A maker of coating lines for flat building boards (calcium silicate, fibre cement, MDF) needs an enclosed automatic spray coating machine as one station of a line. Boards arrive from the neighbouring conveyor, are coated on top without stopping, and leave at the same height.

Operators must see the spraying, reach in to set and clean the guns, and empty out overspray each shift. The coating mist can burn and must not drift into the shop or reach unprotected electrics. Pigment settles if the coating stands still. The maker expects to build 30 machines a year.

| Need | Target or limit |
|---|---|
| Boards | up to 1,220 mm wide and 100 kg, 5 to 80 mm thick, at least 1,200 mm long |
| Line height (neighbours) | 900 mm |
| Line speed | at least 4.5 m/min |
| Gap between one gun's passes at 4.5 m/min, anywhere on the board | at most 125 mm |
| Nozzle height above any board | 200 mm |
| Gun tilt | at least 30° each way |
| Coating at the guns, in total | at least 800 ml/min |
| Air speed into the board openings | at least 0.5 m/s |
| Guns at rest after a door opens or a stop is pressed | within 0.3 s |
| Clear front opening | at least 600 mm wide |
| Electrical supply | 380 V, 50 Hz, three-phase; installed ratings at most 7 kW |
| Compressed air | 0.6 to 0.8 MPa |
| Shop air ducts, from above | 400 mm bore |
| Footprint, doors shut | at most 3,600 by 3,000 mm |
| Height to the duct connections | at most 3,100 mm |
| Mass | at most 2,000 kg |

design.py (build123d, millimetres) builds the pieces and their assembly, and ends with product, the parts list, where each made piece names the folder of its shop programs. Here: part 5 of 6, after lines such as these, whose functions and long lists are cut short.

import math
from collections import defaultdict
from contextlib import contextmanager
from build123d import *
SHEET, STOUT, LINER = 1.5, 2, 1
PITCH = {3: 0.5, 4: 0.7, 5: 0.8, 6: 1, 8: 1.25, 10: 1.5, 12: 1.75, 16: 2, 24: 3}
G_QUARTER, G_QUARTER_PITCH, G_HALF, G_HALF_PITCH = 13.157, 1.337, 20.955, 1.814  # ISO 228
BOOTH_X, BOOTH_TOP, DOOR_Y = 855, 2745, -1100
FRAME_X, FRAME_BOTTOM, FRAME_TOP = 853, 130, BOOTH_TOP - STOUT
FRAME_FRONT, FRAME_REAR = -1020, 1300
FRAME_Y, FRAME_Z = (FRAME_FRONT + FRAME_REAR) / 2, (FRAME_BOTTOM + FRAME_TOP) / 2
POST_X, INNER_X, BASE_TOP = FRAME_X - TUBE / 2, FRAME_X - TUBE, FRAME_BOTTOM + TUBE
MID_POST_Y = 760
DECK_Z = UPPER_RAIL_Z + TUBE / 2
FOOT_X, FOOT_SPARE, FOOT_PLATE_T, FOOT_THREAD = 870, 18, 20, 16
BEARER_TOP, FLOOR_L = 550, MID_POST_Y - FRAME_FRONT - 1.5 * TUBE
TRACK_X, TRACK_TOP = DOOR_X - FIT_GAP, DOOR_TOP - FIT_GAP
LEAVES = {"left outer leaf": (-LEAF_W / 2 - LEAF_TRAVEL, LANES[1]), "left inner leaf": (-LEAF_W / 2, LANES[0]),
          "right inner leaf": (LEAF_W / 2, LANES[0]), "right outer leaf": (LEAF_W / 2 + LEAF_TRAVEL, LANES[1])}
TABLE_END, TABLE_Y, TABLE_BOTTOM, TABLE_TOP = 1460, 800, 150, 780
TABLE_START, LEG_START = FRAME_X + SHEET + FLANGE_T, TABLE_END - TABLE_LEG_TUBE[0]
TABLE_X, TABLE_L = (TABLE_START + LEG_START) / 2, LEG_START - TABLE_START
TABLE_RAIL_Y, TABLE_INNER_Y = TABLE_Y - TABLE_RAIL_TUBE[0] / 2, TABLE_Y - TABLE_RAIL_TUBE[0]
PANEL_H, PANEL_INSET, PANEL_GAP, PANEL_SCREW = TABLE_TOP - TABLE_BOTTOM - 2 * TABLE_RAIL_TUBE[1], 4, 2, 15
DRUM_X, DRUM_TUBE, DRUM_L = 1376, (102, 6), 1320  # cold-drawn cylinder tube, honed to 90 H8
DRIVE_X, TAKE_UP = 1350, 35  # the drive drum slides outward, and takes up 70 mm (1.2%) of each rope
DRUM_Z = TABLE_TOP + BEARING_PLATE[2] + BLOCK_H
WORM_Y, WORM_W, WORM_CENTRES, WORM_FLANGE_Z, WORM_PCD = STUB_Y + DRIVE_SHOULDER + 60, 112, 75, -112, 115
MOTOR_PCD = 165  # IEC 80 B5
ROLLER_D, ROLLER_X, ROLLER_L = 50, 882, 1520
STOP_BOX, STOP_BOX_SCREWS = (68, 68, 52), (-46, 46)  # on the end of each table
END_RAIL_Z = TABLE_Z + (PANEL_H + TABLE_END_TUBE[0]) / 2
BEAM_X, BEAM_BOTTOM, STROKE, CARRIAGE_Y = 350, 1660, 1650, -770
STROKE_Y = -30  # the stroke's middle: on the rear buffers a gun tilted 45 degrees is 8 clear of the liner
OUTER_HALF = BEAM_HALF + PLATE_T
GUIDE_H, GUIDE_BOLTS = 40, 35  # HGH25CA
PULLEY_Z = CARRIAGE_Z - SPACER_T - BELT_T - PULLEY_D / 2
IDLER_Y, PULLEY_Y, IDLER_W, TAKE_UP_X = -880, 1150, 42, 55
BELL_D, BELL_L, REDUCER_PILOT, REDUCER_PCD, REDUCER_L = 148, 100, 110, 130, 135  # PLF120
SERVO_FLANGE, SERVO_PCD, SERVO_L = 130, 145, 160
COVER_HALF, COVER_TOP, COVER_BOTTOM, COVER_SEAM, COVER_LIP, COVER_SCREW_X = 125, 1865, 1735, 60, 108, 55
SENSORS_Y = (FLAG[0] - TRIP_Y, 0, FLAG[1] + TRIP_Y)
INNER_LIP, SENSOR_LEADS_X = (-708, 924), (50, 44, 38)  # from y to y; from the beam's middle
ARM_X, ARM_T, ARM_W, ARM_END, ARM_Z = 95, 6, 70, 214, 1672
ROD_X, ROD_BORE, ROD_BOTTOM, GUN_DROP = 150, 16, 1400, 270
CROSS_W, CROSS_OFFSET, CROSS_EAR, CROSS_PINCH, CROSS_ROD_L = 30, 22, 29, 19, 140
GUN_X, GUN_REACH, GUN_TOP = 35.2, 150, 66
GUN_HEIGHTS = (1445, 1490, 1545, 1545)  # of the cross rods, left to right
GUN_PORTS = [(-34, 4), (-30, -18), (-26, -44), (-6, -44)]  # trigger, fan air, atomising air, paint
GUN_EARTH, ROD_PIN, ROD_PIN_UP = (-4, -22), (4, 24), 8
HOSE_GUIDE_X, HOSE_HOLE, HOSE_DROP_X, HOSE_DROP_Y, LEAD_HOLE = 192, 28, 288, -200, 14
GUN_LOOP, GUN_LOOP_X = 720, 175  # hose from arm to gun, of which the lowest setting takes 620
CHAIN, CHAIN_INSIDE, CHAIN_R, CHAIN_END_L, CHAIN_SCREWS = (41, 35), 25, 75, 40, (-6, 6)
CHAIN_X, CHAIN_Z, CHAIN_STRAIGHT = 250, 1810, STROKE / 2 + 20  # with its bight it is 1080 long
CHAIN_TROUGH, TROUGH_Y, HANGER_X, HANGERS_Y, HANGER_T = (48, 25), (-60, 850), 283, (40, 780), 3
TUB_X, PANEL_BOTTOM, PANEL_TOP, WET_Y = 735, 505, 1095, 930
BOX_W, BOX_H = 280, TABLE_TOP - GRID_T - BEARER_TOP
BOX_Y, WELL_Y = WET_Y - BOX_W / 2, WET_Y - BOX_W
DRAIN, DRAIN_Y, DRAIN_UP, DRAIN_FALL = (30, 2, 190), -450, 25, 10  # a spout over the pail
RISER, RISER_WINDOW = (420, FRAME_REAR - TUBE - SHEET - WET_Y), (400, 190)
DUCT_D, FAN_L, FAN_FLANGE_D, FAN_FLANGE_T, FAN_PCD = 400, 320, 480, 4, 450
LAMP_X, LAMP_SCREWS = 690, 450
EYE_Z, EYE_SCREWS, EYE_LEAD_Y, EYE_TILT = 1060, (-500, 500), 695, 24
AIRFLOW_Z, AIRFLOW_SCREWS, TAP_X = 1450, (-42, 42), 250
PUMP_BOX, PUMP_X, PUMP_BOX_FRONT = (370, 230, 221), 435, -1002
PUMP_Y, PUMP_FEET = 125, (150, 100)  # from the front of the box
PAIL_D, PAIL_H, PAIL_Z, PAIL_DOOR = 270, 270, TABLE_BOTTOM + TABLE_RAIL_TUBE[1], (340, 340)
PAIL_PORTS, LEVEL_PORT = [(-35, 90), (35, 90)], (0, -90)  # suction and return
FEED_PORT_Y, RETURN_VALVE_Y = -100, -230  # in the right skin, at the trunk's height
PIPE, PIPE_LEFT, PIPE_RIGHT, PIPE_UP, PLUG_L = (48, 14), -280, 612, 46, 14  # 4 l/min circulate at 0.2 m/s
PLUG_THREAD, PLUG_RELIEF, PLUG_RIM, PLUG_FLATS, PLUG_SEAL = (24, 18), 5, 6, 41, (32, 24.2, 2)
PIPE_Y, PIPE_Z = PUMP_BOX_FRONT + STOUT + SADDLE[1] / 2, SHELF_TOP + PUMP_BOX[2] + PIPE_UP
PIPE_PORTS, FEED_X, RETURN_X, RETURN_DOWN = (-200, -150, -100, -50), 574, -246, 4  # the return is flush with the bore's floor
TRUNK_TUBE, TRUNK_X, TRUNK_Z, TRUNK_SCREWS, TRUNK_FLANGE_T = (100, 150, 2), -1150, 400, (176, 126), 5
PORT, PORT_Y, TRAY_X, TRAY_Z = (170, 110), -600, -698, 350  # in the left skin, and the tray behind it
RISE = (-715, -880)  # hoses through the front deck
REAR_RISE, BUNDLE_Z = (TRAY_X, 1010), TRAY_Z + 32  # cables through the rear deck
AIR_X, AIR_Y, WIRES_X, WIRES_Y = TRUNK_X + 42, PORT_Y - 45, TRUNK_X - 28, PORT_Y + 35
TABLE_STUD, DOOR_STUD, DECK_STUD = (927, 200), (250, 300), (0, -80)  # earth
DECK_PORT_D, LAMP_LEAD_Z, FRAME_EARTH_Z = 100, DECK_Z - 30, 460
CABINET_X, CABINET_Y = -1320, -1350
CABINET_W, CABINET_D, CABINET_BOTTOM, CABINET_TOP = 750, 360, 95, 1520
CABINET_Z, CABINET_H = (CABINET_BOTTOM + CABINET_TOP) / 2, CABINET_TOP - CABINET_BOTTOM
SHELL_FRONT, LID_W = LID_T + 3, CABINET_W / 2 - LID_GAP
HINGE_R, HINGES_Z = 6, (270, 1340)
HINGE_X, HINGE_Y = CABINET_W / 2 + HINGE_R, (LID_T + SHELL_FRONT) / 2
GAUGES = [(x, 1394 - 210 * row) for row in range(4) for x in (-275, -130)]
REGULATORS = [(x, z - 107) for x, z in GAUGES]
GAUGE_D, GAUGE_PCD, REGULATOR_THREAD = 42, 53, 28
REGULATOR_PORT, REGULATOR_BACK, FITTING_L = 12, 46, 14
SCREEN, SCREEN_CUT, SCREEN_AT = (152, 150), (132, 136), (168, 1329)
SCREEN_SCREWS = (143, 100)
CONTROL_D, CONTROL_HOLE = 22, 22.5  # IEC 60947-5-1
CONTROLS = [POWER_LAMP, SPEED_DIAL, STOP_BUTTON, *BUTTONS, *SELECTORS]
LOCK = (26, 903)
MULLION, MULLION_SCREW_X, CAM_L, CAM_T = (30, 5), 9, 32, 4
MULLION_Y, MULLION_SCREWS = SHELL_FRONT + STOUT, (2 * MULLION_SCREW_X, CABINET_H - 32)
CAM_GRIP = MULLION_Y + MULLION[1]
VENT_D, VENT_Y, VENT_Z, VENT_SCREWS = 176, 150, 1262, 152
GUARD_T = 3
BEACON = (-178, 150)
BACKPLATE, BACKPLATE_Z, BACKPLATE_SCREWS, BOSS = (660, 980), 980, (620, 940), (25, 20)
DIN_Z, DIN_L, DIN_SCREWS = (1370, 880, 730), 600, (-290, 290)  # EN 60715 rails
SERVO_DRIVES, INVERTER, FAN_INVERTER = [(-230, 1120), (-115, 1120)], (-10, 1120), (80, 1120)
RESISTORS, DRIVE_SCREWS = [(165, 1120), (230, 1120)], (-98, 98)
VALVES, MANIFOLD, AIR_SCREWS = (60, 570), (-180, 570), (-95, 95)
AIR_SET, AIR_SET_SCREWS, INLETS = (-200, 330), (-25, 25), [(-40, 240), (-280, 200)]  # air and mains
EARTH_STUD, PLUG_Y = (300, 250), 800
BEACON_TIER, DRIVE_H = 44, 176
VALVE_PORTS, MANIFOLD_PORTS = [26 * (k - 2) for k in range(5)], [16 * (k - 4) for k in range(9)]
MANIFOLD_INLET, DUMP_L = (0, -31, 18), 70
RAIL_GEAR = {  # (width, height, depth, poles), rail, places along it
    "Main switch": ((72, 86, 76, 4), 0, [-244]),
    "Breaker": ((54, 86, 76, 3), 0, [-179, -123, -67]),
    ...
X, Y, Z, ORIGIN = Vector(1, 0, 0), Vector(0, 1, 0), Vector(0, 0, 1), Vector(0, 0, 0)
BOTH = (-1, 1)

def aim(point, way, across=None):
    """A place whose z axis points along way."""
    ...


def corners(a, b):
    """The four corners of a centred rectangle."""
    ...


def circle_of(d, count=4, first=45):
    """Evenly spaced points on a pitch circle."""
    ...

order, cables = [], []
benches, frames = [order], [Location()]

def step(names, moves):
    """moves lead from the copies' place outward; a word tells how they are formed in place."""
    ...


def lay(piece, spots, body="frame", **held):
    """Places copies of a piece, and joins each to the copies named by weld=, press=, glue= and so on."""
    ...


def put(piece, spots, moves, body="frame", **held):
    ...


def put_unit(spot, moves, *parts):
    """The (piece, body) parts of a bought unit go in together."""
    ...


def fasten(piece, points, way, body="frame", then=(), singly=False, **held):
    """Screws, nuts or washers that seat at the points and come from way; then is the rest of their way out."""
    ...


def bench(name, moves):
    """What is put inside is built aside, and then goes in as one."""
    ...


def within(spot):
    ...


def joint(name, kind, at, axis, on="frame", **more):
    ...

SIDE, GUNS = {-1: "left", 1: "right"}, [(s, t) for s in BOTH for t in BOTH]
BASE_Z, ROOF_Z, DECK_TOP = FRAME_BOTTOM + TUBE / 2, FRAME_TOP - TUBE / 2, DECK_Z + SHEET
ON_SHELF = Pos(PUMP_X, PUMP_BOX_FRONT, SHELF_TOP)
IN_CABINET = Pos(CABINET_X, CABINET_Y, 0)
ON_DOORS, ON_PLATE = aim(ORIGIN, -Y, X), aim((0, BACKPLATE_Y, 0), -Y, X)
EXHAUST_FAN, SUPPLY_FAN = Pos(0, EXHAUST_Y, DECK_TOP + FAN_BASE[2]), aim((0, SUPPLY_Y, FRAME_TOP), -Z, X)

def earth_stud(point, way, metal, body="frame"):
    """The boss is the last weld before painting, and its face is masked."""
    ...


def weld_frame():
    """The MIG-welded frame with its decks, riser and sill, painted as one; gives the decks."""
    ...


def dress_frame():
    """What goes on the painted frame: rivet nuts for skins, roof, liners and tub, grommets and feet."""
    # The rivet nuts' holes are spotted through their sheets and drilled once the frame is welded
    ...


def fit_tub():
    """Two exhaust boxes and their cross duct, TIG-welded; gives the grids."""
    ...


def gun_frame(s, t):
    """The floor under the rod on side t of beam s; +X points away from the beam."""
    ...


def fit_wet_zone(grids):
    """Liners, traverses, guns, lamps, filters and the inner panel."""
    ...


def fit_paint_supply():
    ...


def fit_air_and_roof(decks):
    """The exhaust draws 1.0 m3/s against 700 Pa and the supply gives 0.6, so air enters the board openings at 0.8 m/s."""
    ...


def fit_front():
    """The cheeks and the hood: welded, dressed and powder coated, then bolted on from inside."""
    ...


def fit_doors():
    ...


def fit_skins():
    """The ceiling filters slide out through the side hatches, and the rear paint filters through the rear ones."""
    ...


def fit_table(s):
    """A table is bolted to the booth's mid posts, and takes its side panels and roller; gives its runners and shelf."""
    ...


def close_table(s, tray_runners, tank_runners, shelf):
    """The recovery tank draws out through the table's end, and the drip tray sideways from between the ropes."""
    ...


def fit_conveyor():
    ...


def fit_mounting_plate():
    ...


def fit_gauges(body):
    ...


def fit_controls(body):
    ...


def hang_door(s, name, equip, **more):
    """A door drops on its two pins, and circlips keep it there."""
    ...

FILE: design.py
def fit_cabinet_doors(shell):
    """The lock's cam rides up behind the mullion, and the control door shuts on the gauge door's keeper."""
    put("Mullion", Pos(0, MULLION_Y + MULLION[1] / 2, CABINET_Z), Y * -100)
    benches[-1][-1]["turn"] = {"at": [CABINET_X, CABINET_Y, CABINET_Z], "axis": [0, 1, 0], "angle": 20}
    fasten("Button screw M5x10", [(x, SHELL_FRONT, CABINET_Z + z) for x, z in corners(*MULLION_SCREWS)], -Y)
    put("Door gasket", Pos(0, SHELL_FRONT, CABINET_Z), Y * -30, glue=shell)
    hang_door(-1, "Gauge door", fit_gauges, range=[0, 180], after={"cabinet lock": 90, "control door": 90})
    hang_door(1, "Control door", fit_controls, range=[0, 164], after={"cabinet lock": 90})
    with within(ON_DOORS):
        way_out = [Z * -100, Vector(TRUNK_X - CABINET_X, TRUNK_Z) - Vector(LOCK), Z * -800]
        put("Lock cam", Pos(*LOCK, -CAM_GRIP), way_out, "cabinet lock")
        fasten("Button screw M6x12", [(*LOCK, -CAM_GRIP - CAM_T)], -Z, "cabinet lock", then=way_out)
    joint("cabinet lock", "hinge", (LOCK[0], 0, LOCK[1]), -Y, "control door", range=[0, 90])


def fit_cabinet():
    back = CABINET_D - SHEET
    with bench("cabinet", Y * -200), within(IN_CABINET):
        shell = put("Cabinet shell", Pos(), [])
        floor = put("Cabinet floor", Pos(0, 0, CABINET_BOTTOM), Z * -40, weld=shell)
        put("Cabinet top", Pos(0, 0, CABINET_TOP) * Rot(0, 180, 0), Z * 40, weld=shell)
        spots = [(-1, SHELL_FRONT), (1, SHELL_FRONT), (1, CABINET_D), (-1, CABINET_D)]
        put("Cabinet foot", [Pos(s * CABINET_W / 2, y, 0) * Rot(0, 0, 90 * k) for k, (s, y) in enumerate(spots)], Z * -30, weld=floor)
        put("Weld boss", [aim((x, back, BACKPLATE_Z + z), -Y) for x, z in corners(*BACKPLATE_SCREWS)], Y * -350, weld=shell)
        for s in BOTH:
            put("Hinge pin", [Pos(s * HINGE_X, HINGE_Y, z) for z in HINGES_Z], X * s * 20, weld=shell)
        earth_stud((EARTH_STUD[0], back, EARTH_STUD[1]), -Y, shell)
        fit_mounting_plate()
        with within(aim((CABINET_W / 2 - SHEET, VENT_Y, VENT_Z), X, Y)):
            put("Finger guard", Pos(), [Z * -60, X * -300])
            put_unit(Pos(0, 0, -GUARD_T), [Z * -60, X * -300], ("Cabinet fan", "frame"), ("Cabinet fan rotor", "cabinet fan"))
            fasten("Tapping screw 4.2x13", [(u, v, SHEET) for u, v in corners(VENT_SCREWS, VENT_SCREWS)], Z)
            joint("cabinet fan", "hinge", ORIGIN, Z)
        with within(Pos(*BEACON, CABINET_TOP)):
            tiers = [lay(f"{colour} tier", Pos(0, 0, 280 + k * BEACON_TIER))[0]
                     for k, colour in enumerate(("Blue", "Green", "Amber", "Red"))]
            benches[-1].append(step(lay("Beacon base", Pos()) + tiers, Z * 30))
            put("Ring nut", aim((0, 0, -STOUT), -Z), Z * -25)
        with within(aim((0, CABINET_D, 0), Y, -X)):
            put("Air set", Pos(-AIR_SET[0], AIR_SET[1]), Z * 30)
            fasten("Tapping screw 4.2x9.5", [(x - AIR_SET[0], AIR_SET[1] + 45, 3) for x in AIR_SET_SCREWS], Z)
            put("Gland", [Pos(-x, z) for x, z in INLETS], Z * 80)
            fasten("Gland nut", [(-x, z, -SHEET) for x, z in INLETS], -Z, then=[Z * -400])
        with within(Pos(TRUNK_X - CABINET_X, CABINET_D, TRUNK_Z)):
            length = PANEL_INSET - TABLE_Y - CABINET_Y - CABINET_D
            with bench("trunk", Y * 80):
                trunk = put("Trunk", Pos(0, TRUNK_FLANGE_T, 0), [])
                put("Trunk flange", Pos(), Y * -20, weld=trunk)
                put("Trunk flange", Pos(0, length - TRUNK_FLANGE_T, 0), Y * 20, weld=trunk)
            fasten("Button screw M5x8", [(x, -SHEET, z) for x, z in corners(*TRUNK_SCREWS)], -Y)
        fit_cabinet_doors(shell)
    put("Mains plug", IN_CABINET * aim((INLETS[1][0], PLUG_Y, 35), Y), Z * 100)
    inside = PANEL_INSET + SHEET - TABLE_Y
    put("Cable grip", Pos(TRUNK_X, inside, TRUNK_Z), [Y * 300, X * -600])
    fasten("Button screw M5x10", [(TRUNK_X + x, inside + 3, TRUNK_Z + z) for x, z in corners(*TRUNK_SCREWS)], Y,
           then=[Y * 300, X * -600])


def fit_machine():
    decks = weld_frame()
    dress_frame()
    fit_paint_supply()
    fit_wet_zone(fit_tub())
    fit_front()
    fit_doors()
    fit_air_and_roof(decks)
    fit_skins()
    tables = [fit_table(s) for s in BOTH]
    fit_conveyor()
    fit_cabinet()
    for s, rests in zip(BOTH, tables):
        close_table(s, *rests)


POWER, SIGNAL, EARTH = "black rubber", "#6f7378 plastic", "#7fae2a plastic"
HOSES = [(6, "#b3261e plastic"), (8, "#d2572a plastic"), (8, "#2447a0 plastic"), (8, "#1c1c1e plastic")]  # as GUN_PORTS


def cable(d, finish, *runs):
    """A run is a body and the corners that lie on it; they are rounded to four diameters, or the run's own radius, where there is room."""
    through = []
    for body, line, *radius in runs:
        line = [Vector(p) for p in line]
        legs = [b - a for a, b in zip(line, line[1:])]
        slopes = [0, *(math.tan(math.radians(a.get_angle(b)) / 2) for a, b in zip(legs, legs[1:])), 0]
        room = [leg.length / (a + b + 1e-9) for leg, a, b in zip(legs, slopes, slopes[1:])]
        marks = [(line[0], legs[0])]
        for k, (a, b) in enumerate(zip(legs, legs[1:])):
            reach = slopes[k + 1] * min(max(4 * d, 40 / (slopes[k + 1] + 1e-9) - 40, *radius), 0.98 * room[k], 0.98 * room[k + 1])
            marks += [(line[k + 1] - a.normalized() * reach, a), (line[k + 1] + b.normalized() * reach, b)]
        marks.append((line[-1], legs[-1]))
        through += [[body, [round(v, 1) for v in p], [round(v, 3) for v in way.normalized()]] for p, way in marks]
    cables.append({"d": d, "finish": finish, "through": through})


def fixed(d, finish, *line):
    cable(d, finish, ("frame", line))


def seen_from(frame, *points):
    return [(frame * Pos(p)).position for p in points]


def beside(line, u, v):
    """The line moved to its place in a bundle; u starts along X."""
    line = [Vector(p) for p in line]
    ways = [(b - a).normalized() for a, b in zip(line, line[1:])]
    shift, out = X * u + ways[0].cross(X) * v, []
    for p, a, b in zip(line, ways[:1] + ways, ways + ways[-1:]):
        out.append(p + shift - a * (shift.dot(b) / (1 + a.dot(b))))
        shift -= (a + b) * (shift.dot(b) / (1 + a.dot(b)))
    return out


def in_cabinet(*points):
    return seen_from(IN_CABINET, *points)


def on_plate(*points):
    """From (x, height, distance from the mounting plate)."""
    return seen_from(IN_CABINET * ON_PLATE, *points)


def terminal(name, pole, row, copy=0):
    (w, h, d, poles), rail, spots = RAIL_GEAR[name]
    return spots[copy] + w * ((pole + 0.5) / poles - 0.5), DIN_Z[rail] + row * (h / 2 - 9), d - 18


def drive_socket(k, row):
    """A servo drive's motor (0) or encoder (1) socket."""
    return SERVO_DRIVES[k][0] + 17, SERVO_DRIVES[k][1] - 42 + 50 * row, 182


def wire_cabinet():
    """The links on the mounting plate, laid in lanes between its rows, and the mains, earth, fan and beacon."""
    def rail_end(name, pole, row, copy=0):
        x, z, depth = terminal(name, pole, row, copy)
        return x, z, depth, DIN_Z[RAIL_GEAR[name][1]] + row * (62 if name == "Field terminals" else 98)

    def drive_end(spot, row, x=0):
        return spot[0] + x, spot[1] + row * DRIVE_H / 2, None, DIN_Z[(1 - row) // 2] - row * 98

    links = [(4, POWER, rail_end("Main switch", 0, 1), rail_end("Contactor", 1, 1, 3)),
             (4, POWER, rail_end("Contactor", 1, -1, 3), rail_end("Breaker", 1, 1, 0)),
             (4, POWER, rail_end("Main switch", 2, 1), rail_end("Breaker", 1, 1, 2))]
    links += [(4, POWER, rail_end("Breaker", 1, -1, k), drive_end(spot, 1, 25 * k - 10)) for k, spot in enumerate(SERVO_DRIVES)]
    links += [(4, POWER, drive_end(spot, -1), (x, z - 70, 30, DIN_Z[1] + 98)) for spot, (x, z) in zip(SERVO_DRIVES, RESISTORS)]
    links += [(4, POWER, rail_end("Breaker", k, -1, 2), rail_end("Contactor", 1, 1, k)) for k in range(3)]
    links += [(4, POWER, rail_end("Contactor", 1, -1, 0), drive_end(FAN_INVERTER, 1)),
              (4, POWER, drive_end(FAN_INVERTER, -1), rail_end("Field terminals", 0, 1)),
              (4, POWER, rail_end("Contactor", 1, -1, 1), rail_end("Field terminals", 1, 1)),
              (4, POWER, rail_end("Contactor", 1, -1, 2), drive_end(INVERTER, 1)),
              (4, POWER, drive_end(INVERTER, -1), rail_end("Field terminals", 4, 1)),
              (4, POWER, rail_end("Main switch", 3, 1), rail_end("Control breaker", 0, 1)),
              (4, POWER, rail_end("Control breaker", 0, -1), rail_end("Power supply", 1, -1)),
              (4, POWER, rail_end("Control breaker", 1, -1), rail_end("Field terminals", 6, 1)),
              (3, SIGNAL, rail_end("Power supply", 0, 1), rail_end("Safety relay", 1, 1)),
              (3, SIGNAL, rail_end("Power supply", 2, 1), rail_end("PLC", 0, 1)),
              (3, SIGNAL, rail_end("Safety relay", 0, -1), rail_end("Door terminals", 2, 1)),
              (3, SIGNAL, rail_end("Safety relay", 1, -1), rail_end("Field terminals", 8, 1)),
              (3, SIGNAL, rail_end("Safety relay", 2, -1), rail_end("Contactor", 2, 1, 2)),
              (3, SIGNAL, rail_end("PLC", 4, -1), drive_end(INVERTER, 1, 22)),
              (3, SIGNAL, rail_end("PLC", 3, -1), drive_end(FAN_INVERTER, 1, 22)),
              (4, SIGNAL, rail_end("Field terminals", 12, 1), rail_end("Sensor barrier", 4, -1)),
              (4, SIGNAL, rail_end("Sensor barrier", 6, 1), rail_end("PLC", 14, -1)),
              (4, SIGNAL, rail_end("PLC", 8, -1), rail_end("Door terminals", 8, 1)),
              (4, SIGNAL, rail_end("PLC", 10, -1), rail_end("Field terminals", 16, 1)),
              (4, SIGNAL, rail_end("PLC", 12, -1), (VALVES[0] + VALVE_PORTS[-1], VALVES[1] + 40, 62, VALVES[1] + 85))]
    links += [(3, SIGNAL, rail_end("PLC", k, -1), drive_end(spot, 1, 25 - 50 * k)) for k, spot in enumerate(SERVO_DRIVES)]
    links += [(3, SIGNAL, rail_end("Safety relay", 4 + k, -1), drive_end(spot, 1, 30 * k - 30)) for k, spot in enumerate(SERVO_DRIVES)]
    links += [(3, SIGNAL, rail_end("Sensor barrier", k, 1), drive_end(spot, -1, 25)) for k, spot in enumerate(SERVO_DRIVES)]
    links += [(3, SIGNAL, rail_end("PLC", 5 + k, -1), rail_end("Contactor", 2, 1, k)) for k in range(2)]
    coil = (MANIFOLD[0] + 64, MANIFOLD[1] + MANIFOLD_INLET[1] - 27, MANIFOLD_INLET[2] + 14, VALVES[1] + 85)
    links += [(3, SIGNAL, rail_end("Safety relay", 3, -1), rail_end("Sensor barrier", 2, 1)),
              (3, SIGNAL, rail_end("Sensor barrier", 3, 1), coil),
              (4, POWER, rail_end("Contactor", 0, -1, 3), rail_end("Breaker", 1, 1, 1)),
              (3, SIGNAL, rail_end("PLC", 7, -1), rail_end("Contactor", 2, 1, 3))]
    for k, (d, finish, *ends) in enumerate(links):
        depth, lane = 116 + 4 * (k % 5), 4.5 * (k // 5 - 4)
        a, b = ([(x, z, foot)] * bool(foot) + [(x, z, depth), (x, row + lane, depth)] for x, z, foot, row in ends)
        side = [(295 + lane, p[-1][1], depth) for p in (a, b)] if abs(a[-1][1] - b[-1][1]) > 20 else []
        fixed(d, finish, *on_plate(*a, *side, *b[::-1]))
    (x, z), (switch_x, switch_z, foot) = INLETS[1], terminal("Main switch", 1, -1)
    fixed(16, POWER, *in_cabinet((x, PLUG_Y, 35), (x, 520, 35), (x, 470, z), (x, 200, z)),
          *on_plate((-348, z + 120, 140), (-348, 1230, 140), (switch_x, 1230, 140), (switch_x, switch_z, 140), (switch_x, switch_z, foot)))
    (x, z), (pole_x, pole_z, foot) = EARTH_STUD, terminal("Field terminals", 29, -1)
    fixed(5, EARTH, *on_plate((pole_x, pole_z, foot), (pole_x, pole_z, 70), (x, 600, 70), (x, z, 70), (x, z, 3.3)))
    x, z, foot = terminal("PLC", 6, 1)
    fixed(4, SIGNAL, *in_cabinet((*BEACON, CABINET_TOP - 20), (*BEACON, 1470), (x, BEACON[1], 1470), (x, BEACON[1], z)),
          *on_plate((x, z, foot)))
    (x, z, foot), fan_x = terminal("Field terminals", 27, 1), CABINET_W / 2 - 30
    fixed(5, POWER, *in_cabinet((fan_x, VENT_Y + 70, VENT_Z - 90), (fan_x, VENT_Y + 70, z), (x, VENT_Y + 70, z)), *on_plate((x, z, foot)))


def wire_control_door():
    """Each control's lead runs down the hinge side and crosses to the door terminals in a hanging loop."""
    leads = [(x, 48, z) for x, z in CONTROLS] + [(SCREEN_AT[0], 46, SCREEN_AT[1] - 44)]
    for k, (x, back, z) in enumerate(leads):
        edge, y = 306 + 3.5 * (k % 4), 64 + 3.5 * (k // 4)
        pole_x, pole_z, foot = terminal("Door terminals", k, -1)
        door = in_cabinet((x, back, z), (x, y, z), (edge, y, z), (edge, y, 920), (edge + 40, y - 20, 860), (edge + 40, y - 20, 800))
        loop = in_cabinet((edge + 50, y - 32, 520), (edge + 50, y - 32, 450), (edge + 50, 230 - y, 450), (edge + 50, 230 - y, 820),
                          (pole_x, 230 - y, 820), (pole_x, 230 - y, pole_z))
        cable(3, SIGNAL, ("control door", door), ("frame", loop + on_plate((pole_x, pole_z, foot))))


def wire_booth():
    """One bundle goes through the trunk and along the tray, and rises behind the rear liner."""
    start = [(WIRES_X, CABINET_Y + 190, TRUNK_Z + 130), (WIRES_X, CABINET_Y + 190, TRUNK_Z), (WIRES_X, WIRES_Y, TRUNK_Z)]
    tray = [(TRAY_X, WIRES_Y, TRUNK_Z), (TRAY_X, -400, BUNDLE_Z), (*REAR_RISE, BUNDLE_Z)]
    slots = iter(range(30))

    def pull(d, finish, way, tail, socket=None):
        k = next(slots)
        x, z, foot = socket or terminal("Field terminals", k, -1)
        depth = foot + 45 + 14 * (k % 2) if socket else 120 + 11 * (k % 4)
        fixed(d, finish, *on_plate((x, z, foot), (x, z, depth), (x, 640, depth)),
              *beside(way, 11 * (k // 5 - 2.5), 11 * (k % 5 - 2)), *tail)

    def rise(s, z):
        x, y = -s * REAR_RISE[0], REAR_RISE[1]
        return start + tray + [(x, y, BUNDLE_Z)] * (s > 0) + [(x, y, z)]

    for k, s in enumerate(BOTH):
        flange = BEAM_X + OUTER_HALF + BELL_L + REDUCER_L
        for row, (d, finish, x, drop) in enumerate(((10, "#d2691e plastic", 100, 90), (7, "#2e7d4f plastic", SERVO_L - 15, 75))):
            pull(d, finish, rise(s, 1300), [(s * (flange + x), PULLEY_Y, z) for z in (1550, PULLEY_Z - drop)], drive_socket(k, row))
    for fan, clear in ((EXHAUST_FAN, 150), (SUPPLY_FAN, 450)):
        approach, box = seen_from(fan, (-DUCT_D / 2 - 47 - clear, 0, 200), (-DUCT_D / 2 - 47, 0, 200))
        pull(9, POWER, rise(-1, box.Z), [approach, box])
    for k, (x, y) in enumerate(LEAVES.values()):
        z = DECK_Z + 180 + 6 * k
        pull(4, SIGNAL, rise(-1, z), [(TRAY_X + 40, FRAME_FRONT + 40, z), (x, FRAME_FRONT + 40, z),
                                      (x, DOOR_Y + y, z), (x, DOOR_Y + y, TRACK_TOP + 42)])
    for s in BOTH:
        pull(7, POWER, rise(s, 1860), [(s * LAMP_X, y, LAMP_LEAD_Z) for y in (REAR_RISE[1] - 35, FRAME_Y + 620)])
        for k, y in enumerate(SENSORS_Y):
            x, low, high = s * (BEAM_X + SENSOR_LEADS_X[k]), COVER_TOP + 4, COVER_TOP + 60
            pull(4, SIGNAL, rise(s, low + 30), [(x, REAR_RISE[1], low + 4), (x, WET_Y + 30, low), (x, y + 50, low), (x, y, high),
                                                (s * BEAM_X, y, high), (s * BEAM_X, y, COVER_TOP + 37)])
    y = WET_Y + RISER[1] + SHEET + 30
    pull(5, SIGNAL, rise(-1, 1280), [(-300, y, 1280), (0, y, 1280), (0, y, AIRFLOW_Z - 45)])
    x, eye, y = FRAME_X - 22, FRAME_X + SHEET + 18, EYE_LEAD_Y
    pull(5, SIGNAL, start + tray[:2] + [(TRAY_X, y - 150, BUNDLE_Z)],
         [(TRAY_X, y, TRUNK_Z + 40), (x, y, TRUNK_Z + 40), (x, y, EYE_Z), (eye, y, EYE_Z), (eye, 654, EYE_Z)])

    def to_infeed(x, up):
        """Across under the tub, and through the right skin's grommet."""
        y = FEED_PORT_Y + 18
        return [(TRAY_X, y, TRUNK_Z + 50 + up), (-TRAY_X, y, TRUNK_Z + up), (x, y, TRUNK_Z + up)]

    def stop_lead(s):
        """Up beside the tank's runner, and along the end rail to the stop button."""
        x, y = s * (LEG_START - 25), -WELL_Y - 40
        return [(x, y, TRUNK_Z), (x, y, END_RAIL_Z), (x, 0, END_RAIL_Z), (s * (TABLE_END + 4), 0, END_RAIL_Z)]

    x, y = DRUM_X - 100, TABLE_Y + BOSS[1] + 22
    pull(6, SIGNAL, start + tray[:2], [*to_infeed(920, -18), (920, 600, 95), (950, y, 95), (x, y, 95), (x, y, DRUM_Z), (DRUM_X - 42, y, DRUM_Z)])
    pull(5, SIGNAL, start + tray[:2], [*to_infeed(960, -6), *((x, -y, z) for x, y, z in stop_lead(1))])
    pull(5, SIGNAL, start[:2] + [(WIRES_X, -740, TRUNK_Z)], [(WIRES_X, -WELL_Y - 40, TRUNK_Z), *stop_lead(-1)])
    y, z = DRAIN_Y + LEVEL_PORT[1], PAIL_Z + PAIL_H + 20
    pull(4, SIGNAL, start + tray[:2], [*to_infeed(950, 18), (950, -160, 500), (950, y, 500), (950, y, z), (TABLE_X - 11, y, z)])
    x = WORM_CENTRES + 100 - DRIVE_X
    pull(9, POWER, start, [(-DRIVE_X, -350, TRUNK_Z), (-DRIVE_X, -200, 95), (-DRIVE_X, 650, 95), (x, WORM_Y, 95),
                           (x, WORM_Y, DRUM_Z + WORM_FLANGE_Z - 172)])
    pull(6, EARTH, start + tray[:1], [(x, -MID_POST_Y, FRAME_EARTH_Z) for x in (TRAY_X + 10, BOSS[1] + 5.3 - INNER_X)])


def door_hose(k, port):
    """From a regulator's inlet (-1) or outlet (1) down the hinge side, and on from the foot of its hanging loop."""
    x, z = REGULATORS[k][0] + REGULATOR_PORT * port, REGULATORS[k][1]
    u, v = 9 * (k // 2), 9 * (k % 2 * 2 + (port > 0))
    door = in_cabinet((x, REGULATOR_BACK + FITTING_L, z), (x, 95 + v, z), (u - 360, 95 + v, z - 30), (u - 360, 95 + v, 560))
    return door, in_cabinet((u - 366, 34 + v, 260), (u - 366, 34 + v, 170 + u))


def through_trunk(start_y, end_x, u, v):
    return beside([(AIR_X, CABINET_Y + start_y, TRUNK_Z), (AIR_X, AIR_Y, TRUNK_Z), (end_x, AIR_Y, TRUNK_Z)], u, v)


def from_valve(k):
    x = VALVES[0] + VALVE_PORTS[k]
    return on_plate((x, VALVES[1] - 44, 45), (x, 300, 45), (x + 60, 300, 130))


def chain_line(s, t):
    """The middle of an energy chain, from its fixed end round the bight to the carriage."""
    x, top, end = s * BEAM_X + t * CHAIN_X, CHAIN_Z + 2 * CHAIN_R, CHAIN_END_L / 2
    bight = (STROKE_Y + CARRIAGE_Y + CHAIN_STRAIGHT) / 2 + end
    return [(x, STROKE_Y + end, CHAIN_Z), (x, bight + CHAIN_R, CHAIN_Z), (x, bight + CHAIN_R, top), (x, bight - 10, top),
            (x, CARRIAGE_Y + end + 10, top), (x, CARRIAGE_Y + end, top)]


def to_gun(k, u, v, port):
    """The runs from the deck through gun k's chain, where they are tied at both ends, and on in a hanging loop to its port."""
    s, t = GUNS[k]
    chain, z = chain_line(s, t), GUN_HEIGHTS[k] + port[1]
    drop, x, guide, outer = (s * BEAM_X + t * reach for reach in (HOSE_DROP_X, CHAIN_X, HOSE_GUIDE_X, ROD_X + GUN_LOOP_X))
    top, ahead, mouth = chain[-1][2], CARRIAGE_Y - 65, GUN_X + 38
    across = (ROD_X + GUN_LOOP_X - HOSE_GUIDE_X) + (GUN_LOOP_X - mouth)
    low = (ARM_Z + z + across - GUN_LOOP) / 2
    line = beside([(drop, HOSE_DROP_Y, DECK_Z + 10), (drop, HOSE_DROP_Y, CHAIN_Z), (x, TROUGH_Y[0] - 35, CHAIN_Z), *chain,
                   (x, ahead, top), (guide, ahead, top - 120), (guide, CARRIAGE_Y, ARM_Z + 70), (guide, CARRIAGE_Y, ARM_Z - 45),
                   (outer, CARRIAGE_Y, ARM_Z - 45), (outer, CARRIAGE_Y, ARM_Z - 100)], u, v)
    y, frame = CROSS_OFFSET + port[0], gun_frame(s, t)
    loop = seen_from(frame, (GUN_LOOP_X, y, low), (mouth + 32, y, low), (mouth + 32, y, low + 35))
    return (("frame", line[:4]), ("frame", [line[3] + Y * 10, *line[4:7]], CHAIN_R), (f"{SIDE[s]} traverse", line[8:] + loop),
            (f"gun {k + 1}", seen_from(frame, (mouth + 32, y, z - 32), (mouth + 32, y, z), (mouth, y, z))))

def gun_hose(k, line):
    """A gun's trigger (0), fan air (1), atomising air (2) or paint (3) hose: up the left post, over the deck and down to the chain."""
    y, post, fan_out = FRAME_FRONT + 55 - 10 * line, 8 - INNER_X, Vector(9, 0, -4) * k
    loop = [[(-505, -860, 350), (-520, y, 275), (-600, y, 232), (post, y, 232)],
            [(post, -850, 410), (post, y, 260), (-690, y, 240), (-640, y, 335), (-605, y, 450),
             (-648, y, 560), (-705, y, 845), (post, y, 1150)],
            [(-590, -880, 400), (-585, y, 325), (-665, y, 240), (post, y, 240)],
            [(-640, -860 - 9 * k, PIPE_Z), (-640, y, PIPE_Z), (-645, y, 570), (-702, y, 845), (post, y, 1150)]][line]
    if line == 3:
        x = PIPE_PORTS[k]
        runs, source = [], [(x, PIPE_Y + PIPE[0] / 2 + 22, PIPE_Z), (x, -880 + 12 * k, PIPE_Z)]
    else:
        door, source = door_hose(2 * k + line - 1, 1) if line else ([], from_valve(1 + k))
        trunk = through_trunk((240, 70, 100)[line] - 9 * k, loop[0][0] + 9 * k, 10 * line - 5, 15 - 10 * k)
        runs = [("gauge door", door)] * bool(door)
        source = source + [(trunk[0].X, source[-1].Y, source[-1].Z)] * bool(door) + trunk
    u, v = corners(9, 9)[line]
    x, deck_y, z = RISE[0] + 10 * (k - 1.5), RISE[1] + 15 - 10 * line, DECK_Z + 150 - 20 * k + v
    onward = to_gun(k, u, v, GUN_PORTS[line])
    drop = onward[0][1][0]
    rise = [(post + 9 * k, y, 1500), (x, deck_y, 1780), (x, deck_y, z), (drop.X, deck_y, z), (drop.X, drop.Y, z), drop + Z * 10]
    cable(*HOSES[line], *runs, ("frame", source + [Vector(p) + fan_out for p in loop] + rise), *onward)


def pipe_air_and_paint():
    air, paint = HOSES[2][1], HOSES[3][1]
    (x, z), (set_x, set_z), y = INLETS[0], AIR_SET, CABINET_D + 35
    fixed(12, air, *in_cabinet((set_x + 75, y, set_z), (x - 40, y, set_z), (x, y + 65, set_z), (x, y + 65, z), (x, 270, z)),
          *on_plate((MANIFOLD[0], z + 60, 66), (MANIFOLD[0], z + 170, MANIFOLD_INLET[2]),
                    Vector(*MANIFOLD) + MANIFOLD_INLET - Y * DUMP_L))
    x, z = MANIFOLD[0] + MANIFOLD_PORTS[-1], MANIFOLD[1]
    fixed(8, air, *on_plate((x, z, 47), (x, z, 90), (x + 55, z - 10, 90), (x + 55, z - 10, 15), (VALVES[0] - 84, z - 10, 15)))
    for k, ((x, z), (_, gauge_z)) in enumerate(zip(REGULATORS, GAUGES)):
        cable(4, air, ("gauge door", in_cabinet((x, REGULATOR_BACK + FITTING_L, z), (x, 82, z), (x, 82, gauge_z), (x, 40, gauge_z))))
        door, (hang, low) = door_hose(k, -1)
        outlet, = on_plate((MANIFOLD[0] + MANIFOLD_PORTS[k], MANIFOLD[1], 47))
        cable(8, air, ("gauge door", door), ("frame", [hang, low, (outlet.X, low.Y, low.Z), (outlet.X, low.Y + 100, outlet.Z), outlet]))
    for k, (s, t) in enumerate(GUNS):
        for line in range(len(HOSES)):
            gun_hose(k, line)
        chain = chain_line(s, t)
        cable(CHAIN_INSIDE - 1, "black plastic", ("frame", chain[:4], CHAIN_R), (f"{SIDE[s]} traverse", chain[4:]))
    fixed(8, air, *from_valve(0), *through_trunk(250, -400, -15, 0),
          *seen_from(ON_SHELF, (-110, 350, 100), (-110, PUMP_Y + 110, 100), (0, PUMP_Y + 110, 100), (0, PUMP_Y + 58, 100)))
    y, z = WET_Y + RISER[1] + SHEET + 30, BEARER_TOP + BOX_H - 40
    fixed(6, air, (-TAP_X, WET_Y + 25, z), (-TAP_X, 1100, z), (-TAP_X, 1100, AIRFLOW_Z + 110), (-TAP_X, y, AIRFLOW_Z + 110),
          (0, y, AIRFLOW_Z + 110), (0, y, AIRFLOW_Z + 45))
    # The paint goes round: pail, strainer, pump, regulator, the header from end to end, return valve, pail.
    # The valve never shuts fully, so the loop bleeds itself, and loses its pressure when the pump stops.
    bend, nipple = PUMP_Y + 265, PIPE_Y + PIPE[0] / 2 + 22
    suction, back = (Vector(TABLE_X + x, DRAIN_Y + y + 35, PAIL_Z + PAIL_H + 15) for x, y in PAIL_PORTS)
    y = FEED_PORT_Y - 18
    fixed(22, paint, suction, (suction.X, y, suction.Z), (930, y, TRUNK_Z), (640, y, TRUNK_Z),
          *seen_from(ON_SHELF, (0, bend + 200, 24), (0, PUMP_Y + 172, 24)))
    fixed(14, paint, *seen_from(ON_SHELF, (0, PUMP_Y + 182, 176), (0, bend, 176), (FEED_X - PUMP_X, bend, 176)),
          (FEED_X, -690, PIPE_Z - 10), (FEED_X, -870, PIPE_Z), (FEED_X, nipple, PIPE_Z))
    y, z, wall = RETURN_VALVE_Y, PIPE_Z - RETURN_DOWN, FRAME_X + SHEET
    fixed(14, paint, (RETURN_X, nipple, z), (RETURN_X, nipple + 18, z), (RETURN_X, -800, TRUNK_Z + 20), (RETURN_X, y, TRUNK_Z), (wall - 40, y, TRUNK_Z))
    fixed(14, paint, (wall + 70, y, TRUNK_Z), (back.X, y, TRUNK_Z), (back.X, y, back.Z), back)


def bond_metal():
    """Earth straps from stud to stud: both cabinet doors, both tables, the four guns, and the pails by clips."""
    head = BOSS[1] + 5.3
    (x, z), (stud_x, stud_z) = DOOR_STUD, EARTH_STUD
    for s in BOTH:
        door = in_cabinet((s * x, SHEET + head, z), (s * x, 75, z), (s * 310, 75, z), (s * 310, 75, z - 40))
        loop = in_cabinet((s * 320, 110, 150), (s * 320, 110, 120), (s * 320, 280, 120), (stud_x, 280, stud_z),
                          (stud_x, CABINET_D - SHEET - head, stud_z))
        cable(4, EARTH, ("gauge door" if s < 0 else "control door", door), ("frame", loop))
    (x, z), y = TABLE_STUD, head - TABLE_INNER_Y
    start = [(u, -MID_POST_Y, FRAME_EARTH_Z) for u in (head - INNER_X, TRAY_X)]
    for s, port in zip(BOTH, ((PORT_Y - 10, TRUNK_Z + 40), (FEED_PORT_Y + 18, TRUNK_Z + 6))):
        fixed(5, EARTH, *start, (TRAY_X, *port), (s * x, *port), (s * x, port[0], z), (s * x, y, z))
        rim = Vector(s * (TABLE_X - PAIL_D / 2 - 6), s * DRAIN_Y, PAIL_Z + PAIL_H - 4)
        fixed(3, EARTH, (s * x, y, z), (s * x, rim.Y, z), (s * x, rim.Y, rim.Z), rim)
    for k in range(len(GUNS)):
        onward = to_gun(k, 0, 0, GUN_EARTH)
        drop = onward[0][1][0]
        cable(3, EARTH, ("frame", [(*DECK_STUD, DECK_TOP + head), (*DECK_STUD, drop.Z + 45), drop + Z * 45, drop + Z * 10]), *onward)


def pull_cables():
    wire_cabinet()
    wire_control_door()
    wire_booth()
    pipe_air_and_paint()
    bond_metal()


# ---- Bill of materials
S235, S355, DC01, C45 = "mild steel S235", "structural steel S355", "steel DC01", "steel C45"
SS304, ALU, PROFILE = "stainless steel 304", "aluminium 6061-T6", "aluminium 6063-T6"
GREY, DARK, SILVER = "#a3a5a2 paint", "#33363c paint", "aluminium"
BRUSHED = DULL = POLISHED = "stainless steel"
RED, GREEN, PALE = "#c0232c plastic", "#1d8a4e plastic", "#dcdcd6 plastic"
FAN = "tube-axial Ex fan 400 mm with its motor, 380 V 750 W, non-sparking impeller"
EXHAUSTER = "in-line centrifugal Ex fan 400 mm with its variable-speed motor, 380 V 2200 W, non-sparking wheel, 1.0 m3/s at 750 Pa"
FOOT = "levelling foot M16, 80 mm base, with its lock nut"
PILLOW_BLOCK = "pillow block ball bearing UCP207, sealed"
ROLLER = "stainless conveyor roller 50 x 1500 with ball bearings, tapped axle"
WORM = "worm gearbox reducer NMRV075, 100:1, 28 mm hollow bore"
MOTOR = "induction motor IEC 80 B5, 380 V 750 W, 1400 rpm, Ex zone 2, for variable speed"
ENCODER = "hollow-shaft encoder 58 mm with clamp ring, 24 V, 1000 pulses, Ex zone 2"
GUIDE = "linear guide HGR25 x 1870 with two self-lubricating HGH25CA/E2 blocks"
REDUCER = "planetary reducer PLF120, 5:1, with clamp hub"
SERVO = "AC servo motor 130 flange, 380 V 1500 W, 7.2 N m, 2000 rpm, with encoder"
CAM_LOCK = "keyed quarter-turn cam lock with handle"
GAUGE = "panel pressure gauge 0-1 MPa with front flange"
CABINET_FAN = "cabinet fan 180 mm, 230 V 45 W"
BEACON_UNIT = "four-tier LED stack light 24 V 6 W on a pole"


def made(name, material, finish, **more):
    return name, {"folder": name.lower().replace(" ", "_"), "material": material, "finish": finish, **more}


def bought(name, item, finish, grams, **more):
    return name, {"bought": item, "finish": finish, "grams": grams, **more}


def standard(name, item):
    return name, {"bought": item}


def male(d, start, end, pitch=None):
    return {"male": True, "d": d, "pitch": pitch or PITCH[d], "from": [0, 0, start], "to": [0, 0, end]}


def female(d, mouth, way, depth, pitch=None):
    return {"male": False, "d": d, "pitch": pitch or PITCH[d], "from": list(mouth), "to": list(Vector(mouth) + way * depth)}


NECK = [male(CONTROL_D, 0, -20, 1.5)]
AIR_PORTS = [female(G_QUARTER, (s * REGULATOR_PORT, 0, -REGULATOR_BACK), Z, 10, G_QUARTER_PITCH) for s in BOTH]
PIECES = [
    made("Front post", S235, GREY),
    made("Rear post", S235, GREY),
    made("Mid post", S235, GREY),
    made("Crush sleeve", S235, GREY),
    made("Base rail", S235, GREY),
    made("Side rail", S235, GREY),
    made("Roof rail", S235, GREY),
    made("Base cross rail", S235, GREY),
    made("Cross rail", S235, GREY),
    made("Seam rail", S235, GREY),
    made("Eaves rail", S235, GREY),
    made("Front header", S235, GREY),
    made("Rear header", S235, GREY),
    made("Beam pad", S235, GREY),
    made("Bearer", S235, GREY),
    bought("Rivet nut", "flush steel rivet nut M5, knurled, for a 3 mm wall", "zinc steel", 2, set=True,
           threads=[female(5, (0, 0, -4), -Z, 6)]),
    made("Deck rib", S235, GREY),
    made("Shelf runner", S235, GREY),
    made("Booth floor", DC01, DARK),
    made("Rear floor", DC01, DARK),
    made("Bulkhead", DC01, DARK),
    made("Fan bearer", S235, GREY),
    made("Pump shelf", S235, GREY),
    made("Booth foot plate", S235, GREY),
    made("Cable tray", DC01, GREY),
    made("Hose loop", DC01, GREY),
    made("Cable loop", DC01, GREY),
    made("Front deck", DC01, GREY),
    made("Rear deck", DC01, GREY),
    bought("Deck grommet", "open rubber grommet, hole 100, sheet 1.5", "black rubber", 25, material="rubber NBR"),
    bought("Hose grommet", "open rubber grommet, hole 28, sheet 1.5", "black rubber", 4, material="rubber NBR"),
    bought("Arm grommet", "open rubber grommet, hole 28, plate 6", "black rubber", 5, material="rubber NBR"),
    bought("Lead grommet", "open rubber grommet, hole 14, sheet 1", "black rubber", 2, material="rubber NBR"),
    made("Riser", DC01, GREY),
    made("Riser back", DC01, GREY),
    made("Riser floor", DC01, GREY),
    made("Fan base", DC01, GREY),
    made("Side skin", DC01, GREY),
    made("Plenum skin", DC01, GREY),
    made("Service hatch", DC01, GREY),
    made("Inner hatch", SS304, DULL),
    made("Infeed skin", DC01, GREY),
    made("Outfeed skin", DC01, GREY),
    bought("Port edging", "rubber edge grommet strip for 1.5 mm sheet", "black rubber", 30, material="rubber NBR"),
    made("Rear skin", DC01, GREY),
    made("Lower rear skin", DC01, GREY),
    made("Front roof", DC01, GREY),
    made("Rear roof", DC01, GREY),
    made("Intake collar", DC01, GREY),
    made("Exhaust stack", DC01, GREY),
    made("Duct flange", S235, GREY),
    made("Cheek band", DC01, GREY),
    made("Outer cheek plate", DC01, GREY),
    made("Inner cheek plate", DC01, GREY),
    made("Cheek lug", S235, GREY),
    made("Hood", DC01, GREY),
    made("Hood rib", DC01, GREY),
    made("Switch block", S235, GREY),
    made("Nameplate", "aluminium 5052-H32", "aluminium"),
    made("Sill", DC01, GREY),
    made("Sill bracket", S235, GREY),
    made("Sill track", PROFILE, SILVER),
    made("Head track", PROFILE, SILVER),
    made("Jamb", PROFILE, SILVER),
    made("Leaf stile", PROFILE, SILVER),
    made("Leaf rail", PROFILE, SILVER),
    bought("Pane", "toughened glass 316.5 x 1635 x 5, grey tint", "clear", 6500, material="glass"),
    bought("Glazing gasket", "EPDM U-channel glazing band for 5 mm glass", "#8c8c90 rubber", 380, material="rubber EPDM"),
    bought("Leaf roller", "sliding door roller cassette, 28 mm wheel", "zinc steel", 70),
    bought("Leaf shoe", "nylon glide shoe for a 26 mm door stile", "grey plastic", 2, material="PA6"),
    bought("Packer", "frame packing shim 16 x 40 x 3", "black plastic", 2),
    bought("Door magnet", "coded actuator magnet 30 x 20 x 28", "red plastic", 30),
    bought("Door switch", "coded magnetic safety switch M12 24 V, encapsulated Ex, with locked plug", "nickel", 35, threads=[male(12, 0, -33.5, 1)]),
    bought("Booth foot", FOOT, "zinc steel", 540, threads=[male(FOOT_THREAD, FRAME_BOTTOM - FOOT_PLATE_T, FRAME_BOTTOM + FOOT_SPARE)]),
    bought("Table foot", FOOT, "zinc steel", 540, threads=[male(FOOT_THREAD, TABLE_BOTTOM - FOOT_PLATE_T, TABLE_BOTTOM + FOOT_SPARE)]),
    made("Front exhaust box", SS304, BRUSHED),
    made("Rear exhaust box", SS304, BRUSHED),
    bought("Pressure tap", "weld-on stainless hose tail for 6 mm tube", BRUSHED, 10, material=SS304),
    made("Box end", SS304, BRUSHED),
    made("Filter grid", SS304, BRUSHED),
    made("Cross duct", SS304, BRUSHED),
    made("Cross duct lid", SS304, BRUSHED),
    made("Tank ledge", SS304, BRUSHED),
    made("Recovery tank", SS304, BRUSHED),
    made("Tank end", SS304, BRUSHED),
    made("Drain spigot", SS304, BRUSHED),
    bought("Tank handle", "weld-on stainless bow handle 120 x 38", BRUSHED, 110, material=SS304),
    made("Tub roller lug", SS304, BRUSHED),
    made("Inner panel", SS304, BRUSHED),
    made("Panel hook", SS304, BRUSHED),
    made("Side liner", SS304, DULL),
    made("Upper rear liner", SS304, DULL),
    made("Lower rear liner", SS304, DULL),
    bought("Pleated filter", "pleated paper paint filter 330 x 250 x 45", "#cfc4a8 card", 150),
    bought("Ceiling filter", "ceiling filter panel M5, 595 x 495 x 25", "white fabric", 900),
    bought("Exhaust casing", EXHAUSTER, GREY, 36000),
    bought("Exhaust wheel", EXHAUSTER, "aluminium", 2400),
    bought("Fan casing", FAN, GREY, 19000),
    bought("Fan impeller", FAN, "aluminium", 2200),
    bought("Booth lamp", "sealed Ex LED batten lamp 230 V 36 W, 1200 long", "white plastic", 2600,
           threads=[female(5, (0, s * LAMP_SCREWS, 0), -Z, 12) for s in BOTH]),
    bought("Board sensor", "photoelectric sensor array with background suppression 24 V, Ex zone 2, 1280 long", "black plastic", 1400,
           threads=[female(5, (0, y, 0), X, 12) for y in EYE_SCREWS]),
    bought("Airflow switch", "differential air pressure switch, NAMUR 8 V, Ex ia, 20-300 Pa", "grey plastic", 150),
    made("Pump box", DC01, GREY),
    made("Pump box front", DC01, GREY),
    made("Header saddle", ALU, "aluminium"),
    made("Paint header", SS304, POLISHED,
         threads=[female(PLUG_THREAD[0], (x, 0, 0), way, PLUG_THREAD[1] + 4) for x, way in ((PIPE_LEFT, X), (PIPE_RIGHT, -X))]),
    made("Header plug", SS304, POLISHED, threads=[male(PLUG_THREAD[0], -PLUG_RELIEF, -PLUG_THREAD[1])]),
    bought("Plug seal", "sealing washer 24 x 32 x 2, PTFE", "white plastic", 2),
    bought("Hose nipple", "stainless hose nipple R1/4 with its union nut", BRUSHED, 30, material=SS304,
           threads=[male(G_QUARTER, 0, -9, G_QUARTER_PITCH)]),
    bought("Paint pump", "air-driven double diaphragm pump 3/8 in, 7 bar, 18 l/min", "aluminium", 4200,
           threads=[female(16, (0, 62, z), -Y, 12, 1.5) for z in (24, 176)]),
    bought("Paint strainer", "in-line paint strainer 100 mesh, M16 x 1.5", BRUSHED, 320, threads=[male(16, 0, -10, 1.5)]),
    bought("Paint regulator", "fluid pressure regulator 0.5-6 bar, M16 x 1.5", BRUSHED, 780, threads=[male(16, 0, -10, 1.5)]),
    bought("Return valve", "bulkhead paint circulation valve with gauge, flushing position and 7 bar relief", BRUSHED, 850, threads=NECK),
    bought("Paint pail", "stainless paint pail 15 l, its lid with two dip tubes and a filling mouth", DULL, 3200,
           threads=[female(16, (*LEVEL_PORT, PAIL_H + 8), -Z, 10, 1.5)]),
    bought("Catch pail", "open stainless pail 15 l", DULL, 2300),
    bought("Level probe", "capacitive level sensor M16 x 1.5, NAMUR 8 V, Ex ia", "white plastic", 60, threads=[male(16, 0, -10, 1.5)]),
    made("Table rail", S235, GREY),
    made("Slotted rail", S235, GREY),
    made("Table leg", S235, GREY),
    made("Table end rail", S235, GREY),
    made("Table flange", S235, GREY),
    made("Table foot plate", S235, GREY),
    made("Pail shelf", DC01, GREY),
    made("Bearing plate", S235, GREY),
    made("Slide plate", S235, GREY),
    bought("Hammer bolt", "T-head bolt with square neck DIN 186 M12 x 50, 8.8", "zinc steel", 62, threads=[male(12, -20, -50)]),
    made("Panel cleat", S235, GREY),
    made("Table side panel", DC01, GREY),
    made("Trunk panel", DC01, GREY),
    made("Table end panel", DC01, GREY),
    bought("Thumb screw", "knurled thumb screw DIN 464 M5 x 10", "zinc steel", 15, threads=[male(5, 0, -10)]),
    bought("Stop box", "one-hole Ex enclosure 68 x 68 for a 22 mm button, with its Ex cable gland", "#e0b81c plastic", 110,
           threads=[female(CONTROL_D, (0, 0, STOP_BOX[2]), -Z, 20, 1.5)]),
    made("Roller lug", S235, GREY),
    made("Infeed ledge", S235, GREY),
    made("Outfeed ledge", S235, GREY),
    made("Tray runner", S235, GREY),
    made("Tray stop", S235, GREY),
    made("Idle nip bar", S235, GREY),
    made("Tank runner", S235, GREY),
    made("Runner arm", S235, GREY),
    made("Infeed tray", SS304, BRUSHED),
    made("Infeed tray end", SS304, BRUSHED),
    made("Outfeed tray", SS304, BRUSHED),
    made("Outfeed tray end", SS304, BRUSHED),
    made("Jack lug", S235, GREY),
    made("Torque pin", S235, GREY),
    made("Torque pad", S235, GREY),
    made("Weld boss", S235, GREY),
    made("Drum tube", S235, DARK),
    made("Drum ring", S355, DARK),
    made("Drum cap", S355, DARK),
    made("Drum stub", S355, "steel"),
    made("Drive stub", S355, "steel"),
    made("Encoder stub", S355, "steel"),
    made("Slinger", "rubber NBR", "black rubber"),
    made("Nip bar", SS304, BRUSHED),
    made("Nip bracket", SS304, BRUSHED),
    bought("Pillow block", PILLOW_BLOCK, "#22262b paint", 1150),
    bought("Bearing insert", PILLOW_BLOCK, "steel", 350,
           threads=[female(8, (x, y, 19), Vector(x, y) / -24, 6.5) for x, y in circle_of(48, 3, 0)[:2]]),
    bought("Rope", "endless spliced wire rope belt 4 mm, 7 x 19, pre-stretched, stainless 304", POLISHED, 370),
    bought("Roller shell", ROLLER, BRUSHED, 2700),
    bought("Roller axle", ROLLER, "steel", 2100, threads=[female(8, (0, 0, s * ROLLER_L / 2), Z * -s, 15) for s in BOTH]),
    made("Rope comb", "acetal (POM)", "white plastic"),
    made("Rope wiper", "rubber NBR", "black rubber"),
    bought("Worm case", WORM, "#3f6c9e paint", 6500,
           threads=[*(female(8, (x, -WORM_W / 2, z), Y, 16) for x, z in circle_of(WORM_PCD)),
                    *(female(10, (WORM_CENTRES + x, y, WORM_FLANGE_Z), Z, 14) for x, y in circle_of(MOTOR_PCD))]),
    bought("Worm wheel", WORM, "bronze", 1800),
    bought("Worm", WORM, "steel", 700),
    bought("Conveyor motor", MOTOR, "#3f6c9e paint", 7600),
    bought("Conveyor rotor", MOTOR, "steel", 2600),
    made("Torque arm", S235, GREY),
    made("End washer", S235, "zinc steel"),
    bought("Lock washer", "wedge-locking washer pair M10", "zinc steel", 2),
    bought("Drum key", "parallel key DIN 6885 A 8 x 7 x 80", "steel", 34),
    bought("Encoder case", ENCODER, "black paint", 220),
    bought("Encoder hub", ENCODER, "steel", 50),
    bought("Board", "calcium silicate board 1200 x 1220 x 12", "#d9d6cc paint", 21000, prop=True),
    made("Beam", S235, GREY),
    made("Rail seat", S235, GREY),
    made("Beam end plate", S235, GREY),
    made("Beam shim", SS304, DULL),
    made("Idler cheek", S235, GREY),
    made("Drive cheek", S235, GREY),
    made("Stop bridge", S235, GREY),
    bought("Buffer", "polyurethane buffer 40 x 40 with M8 stud, 80 Shore A", "#d9a520 plastic", 75, threads=[male(8, 0, -10)]),
    bought("Guide rail", GUIDE, "steel", 6000),
    bought("Guide block", GUIDE, "steel", 510,
           threads=[female(6, (x, y, GUIDE_H), -Z, 8) for x, y in corners(GUIDE_BOLTS, GUIDE_BOLTS)]),
    made("Front drive cover", SS304, DULL),
    made("Rear drive cover", SS304, DULL),
    made("Cover skirt", SS304, DULL),
    made("Slot lip", "rubber NBR", "black rubber"),
    bought("Inner lip", "self-adhesive rubber L-profile 20 x 15 x 2", "black rubber", 130, material="rubber NBR"),
    made("Beam seal", "rubber NBR", "black rubber"),
    bought("Proximity sensor", "inductive proximity sensor M12, NAMUR 8 V, Ex ia, 4 mm, with plug", "nickel", 35,
           threads=[male(12, 0, -25, 1)]),
    made("Pulley shaft", C45, "steel"),
    made("Pulley spacer", C45, "steel"),
    bought("Pulley key", "parallel key DIN 6885 A 8 x 7 x 32", "steel", 13),
    bought("Coupling key", "parallel key DIN 6885 A 8 x 7 x 22", "steel", 9),
    bought("Drive pulley", "steel timing pulley HTD 40-8M-30 with its slit taper clamp bush 2012, bore 28 with keyway", "steel", 1900),
    made("Bearing cap", ALU, "aluminium"),
    made("Bell housing", ALU, "aluminium"),
    bought("Coupling", "backlash-free jaw coupling size 28, 65 x 66, 160 N m, keyed clamp hubs, bores 24 and 25", "aluminium", 520),
    bought("Reducer case", REDUCER, "aluminium", 5200,
           threads=[female(8, (x, y, REDUCER_L), -Z, 16) for x, y in circle_of(SERVO_PCD)]),
    bought("Reducer output", REDUCER, "steel", 1900),
    bought("Reducer input", REDUCER, "steel", 500),
    bought("Servo motor", SERVO, "black paint", 5600),
    bought("Servo rotor", SERVO, "steel", 2200),
    made("Idler pulley", ALU, "aluminium"),
    made("Idler axle", C45, "steel"),
    made("Idler spacer", ALU, "aluminium"),
    bought("Belt", "open-ended steel-corded PU timing belt HTD 8M-30, 547 teeth", "black rubber", 850),
    made("Carriage plate", ALU, "aluminium"),
    made("Striker", S235, "zinc steel"),
    made("Belt spacer", ALU, "aluminium"),
    made("Belt clamp", ALU, "aluminium"),
    made("Sensor flag", DC01, "zinc steel"),
    made("Gun arm", SS304, BRUSHED),
    made("Tow post", SS304, BRUSHED),
    bought("Chain end", "end bracket, one of the two of an antistatic energy chain 25 x 25 inside, R 75, 1080 long", "black plastic", 35),
    made("Chain trough", DC01, GREY),
    made("Trough hanger", DC01, GREY),
    made("Rod clamp", ALU, "aluminium"),
    made("Gun rod", SS304, POLISHED),
    bought("Rod pin", "slotted spring pin ISO 8752 4 x 24, stainless", BRUSHED, 1.5),
    made("Cross rod", SS304, POLISHED),
    made("Cross clamp", ALU, "aluminium"),
    bought("Collar", "slit clamp collar 16 x 34 x 13 with its screw", "blackened steel", 65),
    bought("Spray gun", "automatic air spray gun, 1.3 mm nozzle, 250 ml/min, 7 bar, 16 mm mount", BRUSHED, 650,
           threads=[female(8, (0, 16, 0), -Y, 8)]),
    made("Cabinet shell", DC01, GREY),
    made("Cabinet floor", DC01, GREY),
    made("Cabinet top", DC01, GREY),
    made("Mullion", S235, GREY),
    made("Keeper", DC01, GREY),
    bought("Door gasket", "self-adhesive soft PU foam strip 10 x 4.5", "black rubber", 25, material="foam"),
    made("Cabinet foot", DC01, GREY),
    made("Gauge door", DC01, GREY),
    made("Control door", DC01, GREY),
    made("Mounting plate", "galvanised steel DX51D", "zinc steel"),
    made("Trunk", S235, GREY),
    made("Trunk flange", S235, GREY),
    bought("Hinge pin", "weld-on hinge 60 mm, half with the grooved pin", GREY, 35, material="mild steel S235"),
    bought("Hinge socket", "weld-on hinge 60 mm, socket half", GREY, 30, material="mild steel S235"),
    bought("Lock barrel", CAM_LOCK, "chrome", 45, threads=[male(CONTROL_D, 0, -16, 1.5)]),
    bought("Lock handle", CAM_LOCK, "chrome", 60, threads=[female(6, (0, 0, -CAM_GRIP - CAM_T + 0.2), Z, 15)]),
    made("Lock cam", S235, "zinc steel"),
    bought("Gauge", GAUGE, "#15182a plastic", 90),
    bought("Gauge dial", GAUGE, "white plastic", 5),
    bought("Air regulator", "panel air regulator G1/4, 0.05-0.85 MPa", "black plastic", 160,
           threads=[male(REGULATOR_THREAD, -SHEET, 9, 1), *AIR_PORTS]),
    bought("Air fitting", "push-in fitting G1/4 for 8 mm hose", "nickel", 14, threads=[male(G_QUARTER, 0, -7, G_QUARTER_PITCH)]),
    bought("Regulator nut", "panel nut M28 x 1", "black plastic", 8, threads=[female(REGULATOR_THREAD, ORIGIN, Z, 7, 1)]),
    bought("Ring nut", "ring nut M22 x 1.5", "black plastic", 4, threads=[female(CONTROL_D, ORIGIN, Z, 6, 1.5)]),
    bought("Power lamp", "pilot lamp 22 mm 24 V, red", RED, 25, threads=NECK),
    bought("Start button", "push button switch 22 mm 24 V, green, 1 NO", GREEN, 40, threads=NECK),
    bought("Stop button", "push button switch 22 mm 24 V, red, 1 NC", RED, 40, threads=NECK),
    bought("Cycle start button", "mushroom button switch 22 mm 24 V, green, 1 NO", GREEN, 50, threads=NECK),
    bought("Cycle stop button", "mushroom button switch 22 mm 24 V, red, 1 NC", RED, 50, threads=NECK),
    bought("Emergency stop", "latching emergency stop switch 22 mm 24 V, 2 NC, Ex contacts", RED, 70, threads=NECK),
    bought("Selector", "selector switch 22 mm 24 V, two positions", "#2a2a2e plastic", 45, threads=NECK),
    bought("Speed dial", "speed setting potentiometer with readout 24 V, 22 mm mount", "#3a3a3e plastic", 90, threads=NECK),
    bought("Touch screen", "HMI touch screen 24 V 8 W", "#202226 plastic", 650,
           threads=[female(3, (x, y, 0), Z, 6) for x, y in corners(*SCREEN_SCREWS)]),
    bought("Finger guard", "finger guard for a 180 mm fan, 5 mm gaps", "black plastic", 60),
    bought("Cable grip", "split cable entry frame with rubber cord grip inserts", "black plastic", 420),
    bought("Cabinet fan", CABINET_FAN, "black plastic", 700),
    bought("Cabinet fan rotor", CABINET_FAN, "black plastic", 250),
    bought("Beacon base", BEACON_UNIT, "#c9c9c9 plastic", 330, threads=NECK),
    bought("Blue tier", BEACON_UNIT, "#3a86c8 plastic", 50),
    bought("Green tier", BEACON_UNIT, GREEN, 50),
    bought("Amber tier", BEACON_UNIT, "#d08a1e plastic", 50),
    bought("Red tier", BEACON_UNIT, RED, 50),
    bought("Air set", "lockable air valve with filter regulator G1/2, 10 bar", "#44484e paint", 850),
    bought("Gland", "cable gland M25 x 1.5", "grey plastic", 22, threads=[male(25, 0, -10, 1.5)]),
    bought("Mains plug", "CEE plug 5 poles, 400 V 32 A", RED, 380),
    bought("Gland nut", "gland lock nut M25 x 1.5", "grey plastic", 5, threads=[female(25, ORIGIN, Z, 6, 1.5)]),
    bought("DIN rail", "top-hat rail EN 60715 35 x 7.5, 600 long", "zinc steel", 200),
    bought("Main switch", "main isolator switch with circuit breaker, 4 poles, 400 V 32 A", PALE, 480),
    bought("Breaker", "circuit breaker (fuse), 3 poles, 400 V 10 A", PALE, 340),
    bought("Control breaker", "circuit breaker (fuse), live and neutral, 230 V 6 A", PALE, 220),
    bought("Power supply", "DIN rail power supply 230 V to 24 V 5 A", "aluminium", 600),
    bought("Safety relay", "two-channel safety relay 24 V with instant and 0.3 s delayed contacts", "#e0b81c plastic", 350),
    bought("PLC", "PLC controller 24 V, 48 I/O, two pulse axes", "#34363b plastic", 850),
    bought("Contactor", "contactor with overload relay 400 V 18 A, 24 V coil", PALE, 520),
    bought("Sensor barrier", "isolating amplifier 24 V, eight intrinsically safe NAMUR inputs", "#3a86c8 plastic", 450),
    bought("Door terminals", "terminal block strip, 28 poles, 24 V", "grey plastic", 260),
    bought("Field terminals", "terminal block strip with earth terminals, 96 poles, 400 V", "grey plastic", 620),
    bought("Servo drive", "servo driver 400 V 1.5 kW, 5.4 A, 14 A peak, with quick stop, dynamic brake and safe torque off", "#2c2e33 plastic", 1900),
    bought("Inverter", "frequency inverter driver 400 V 0.75 kW, 2.5 A", "#2c2e33 plastic", 1200),
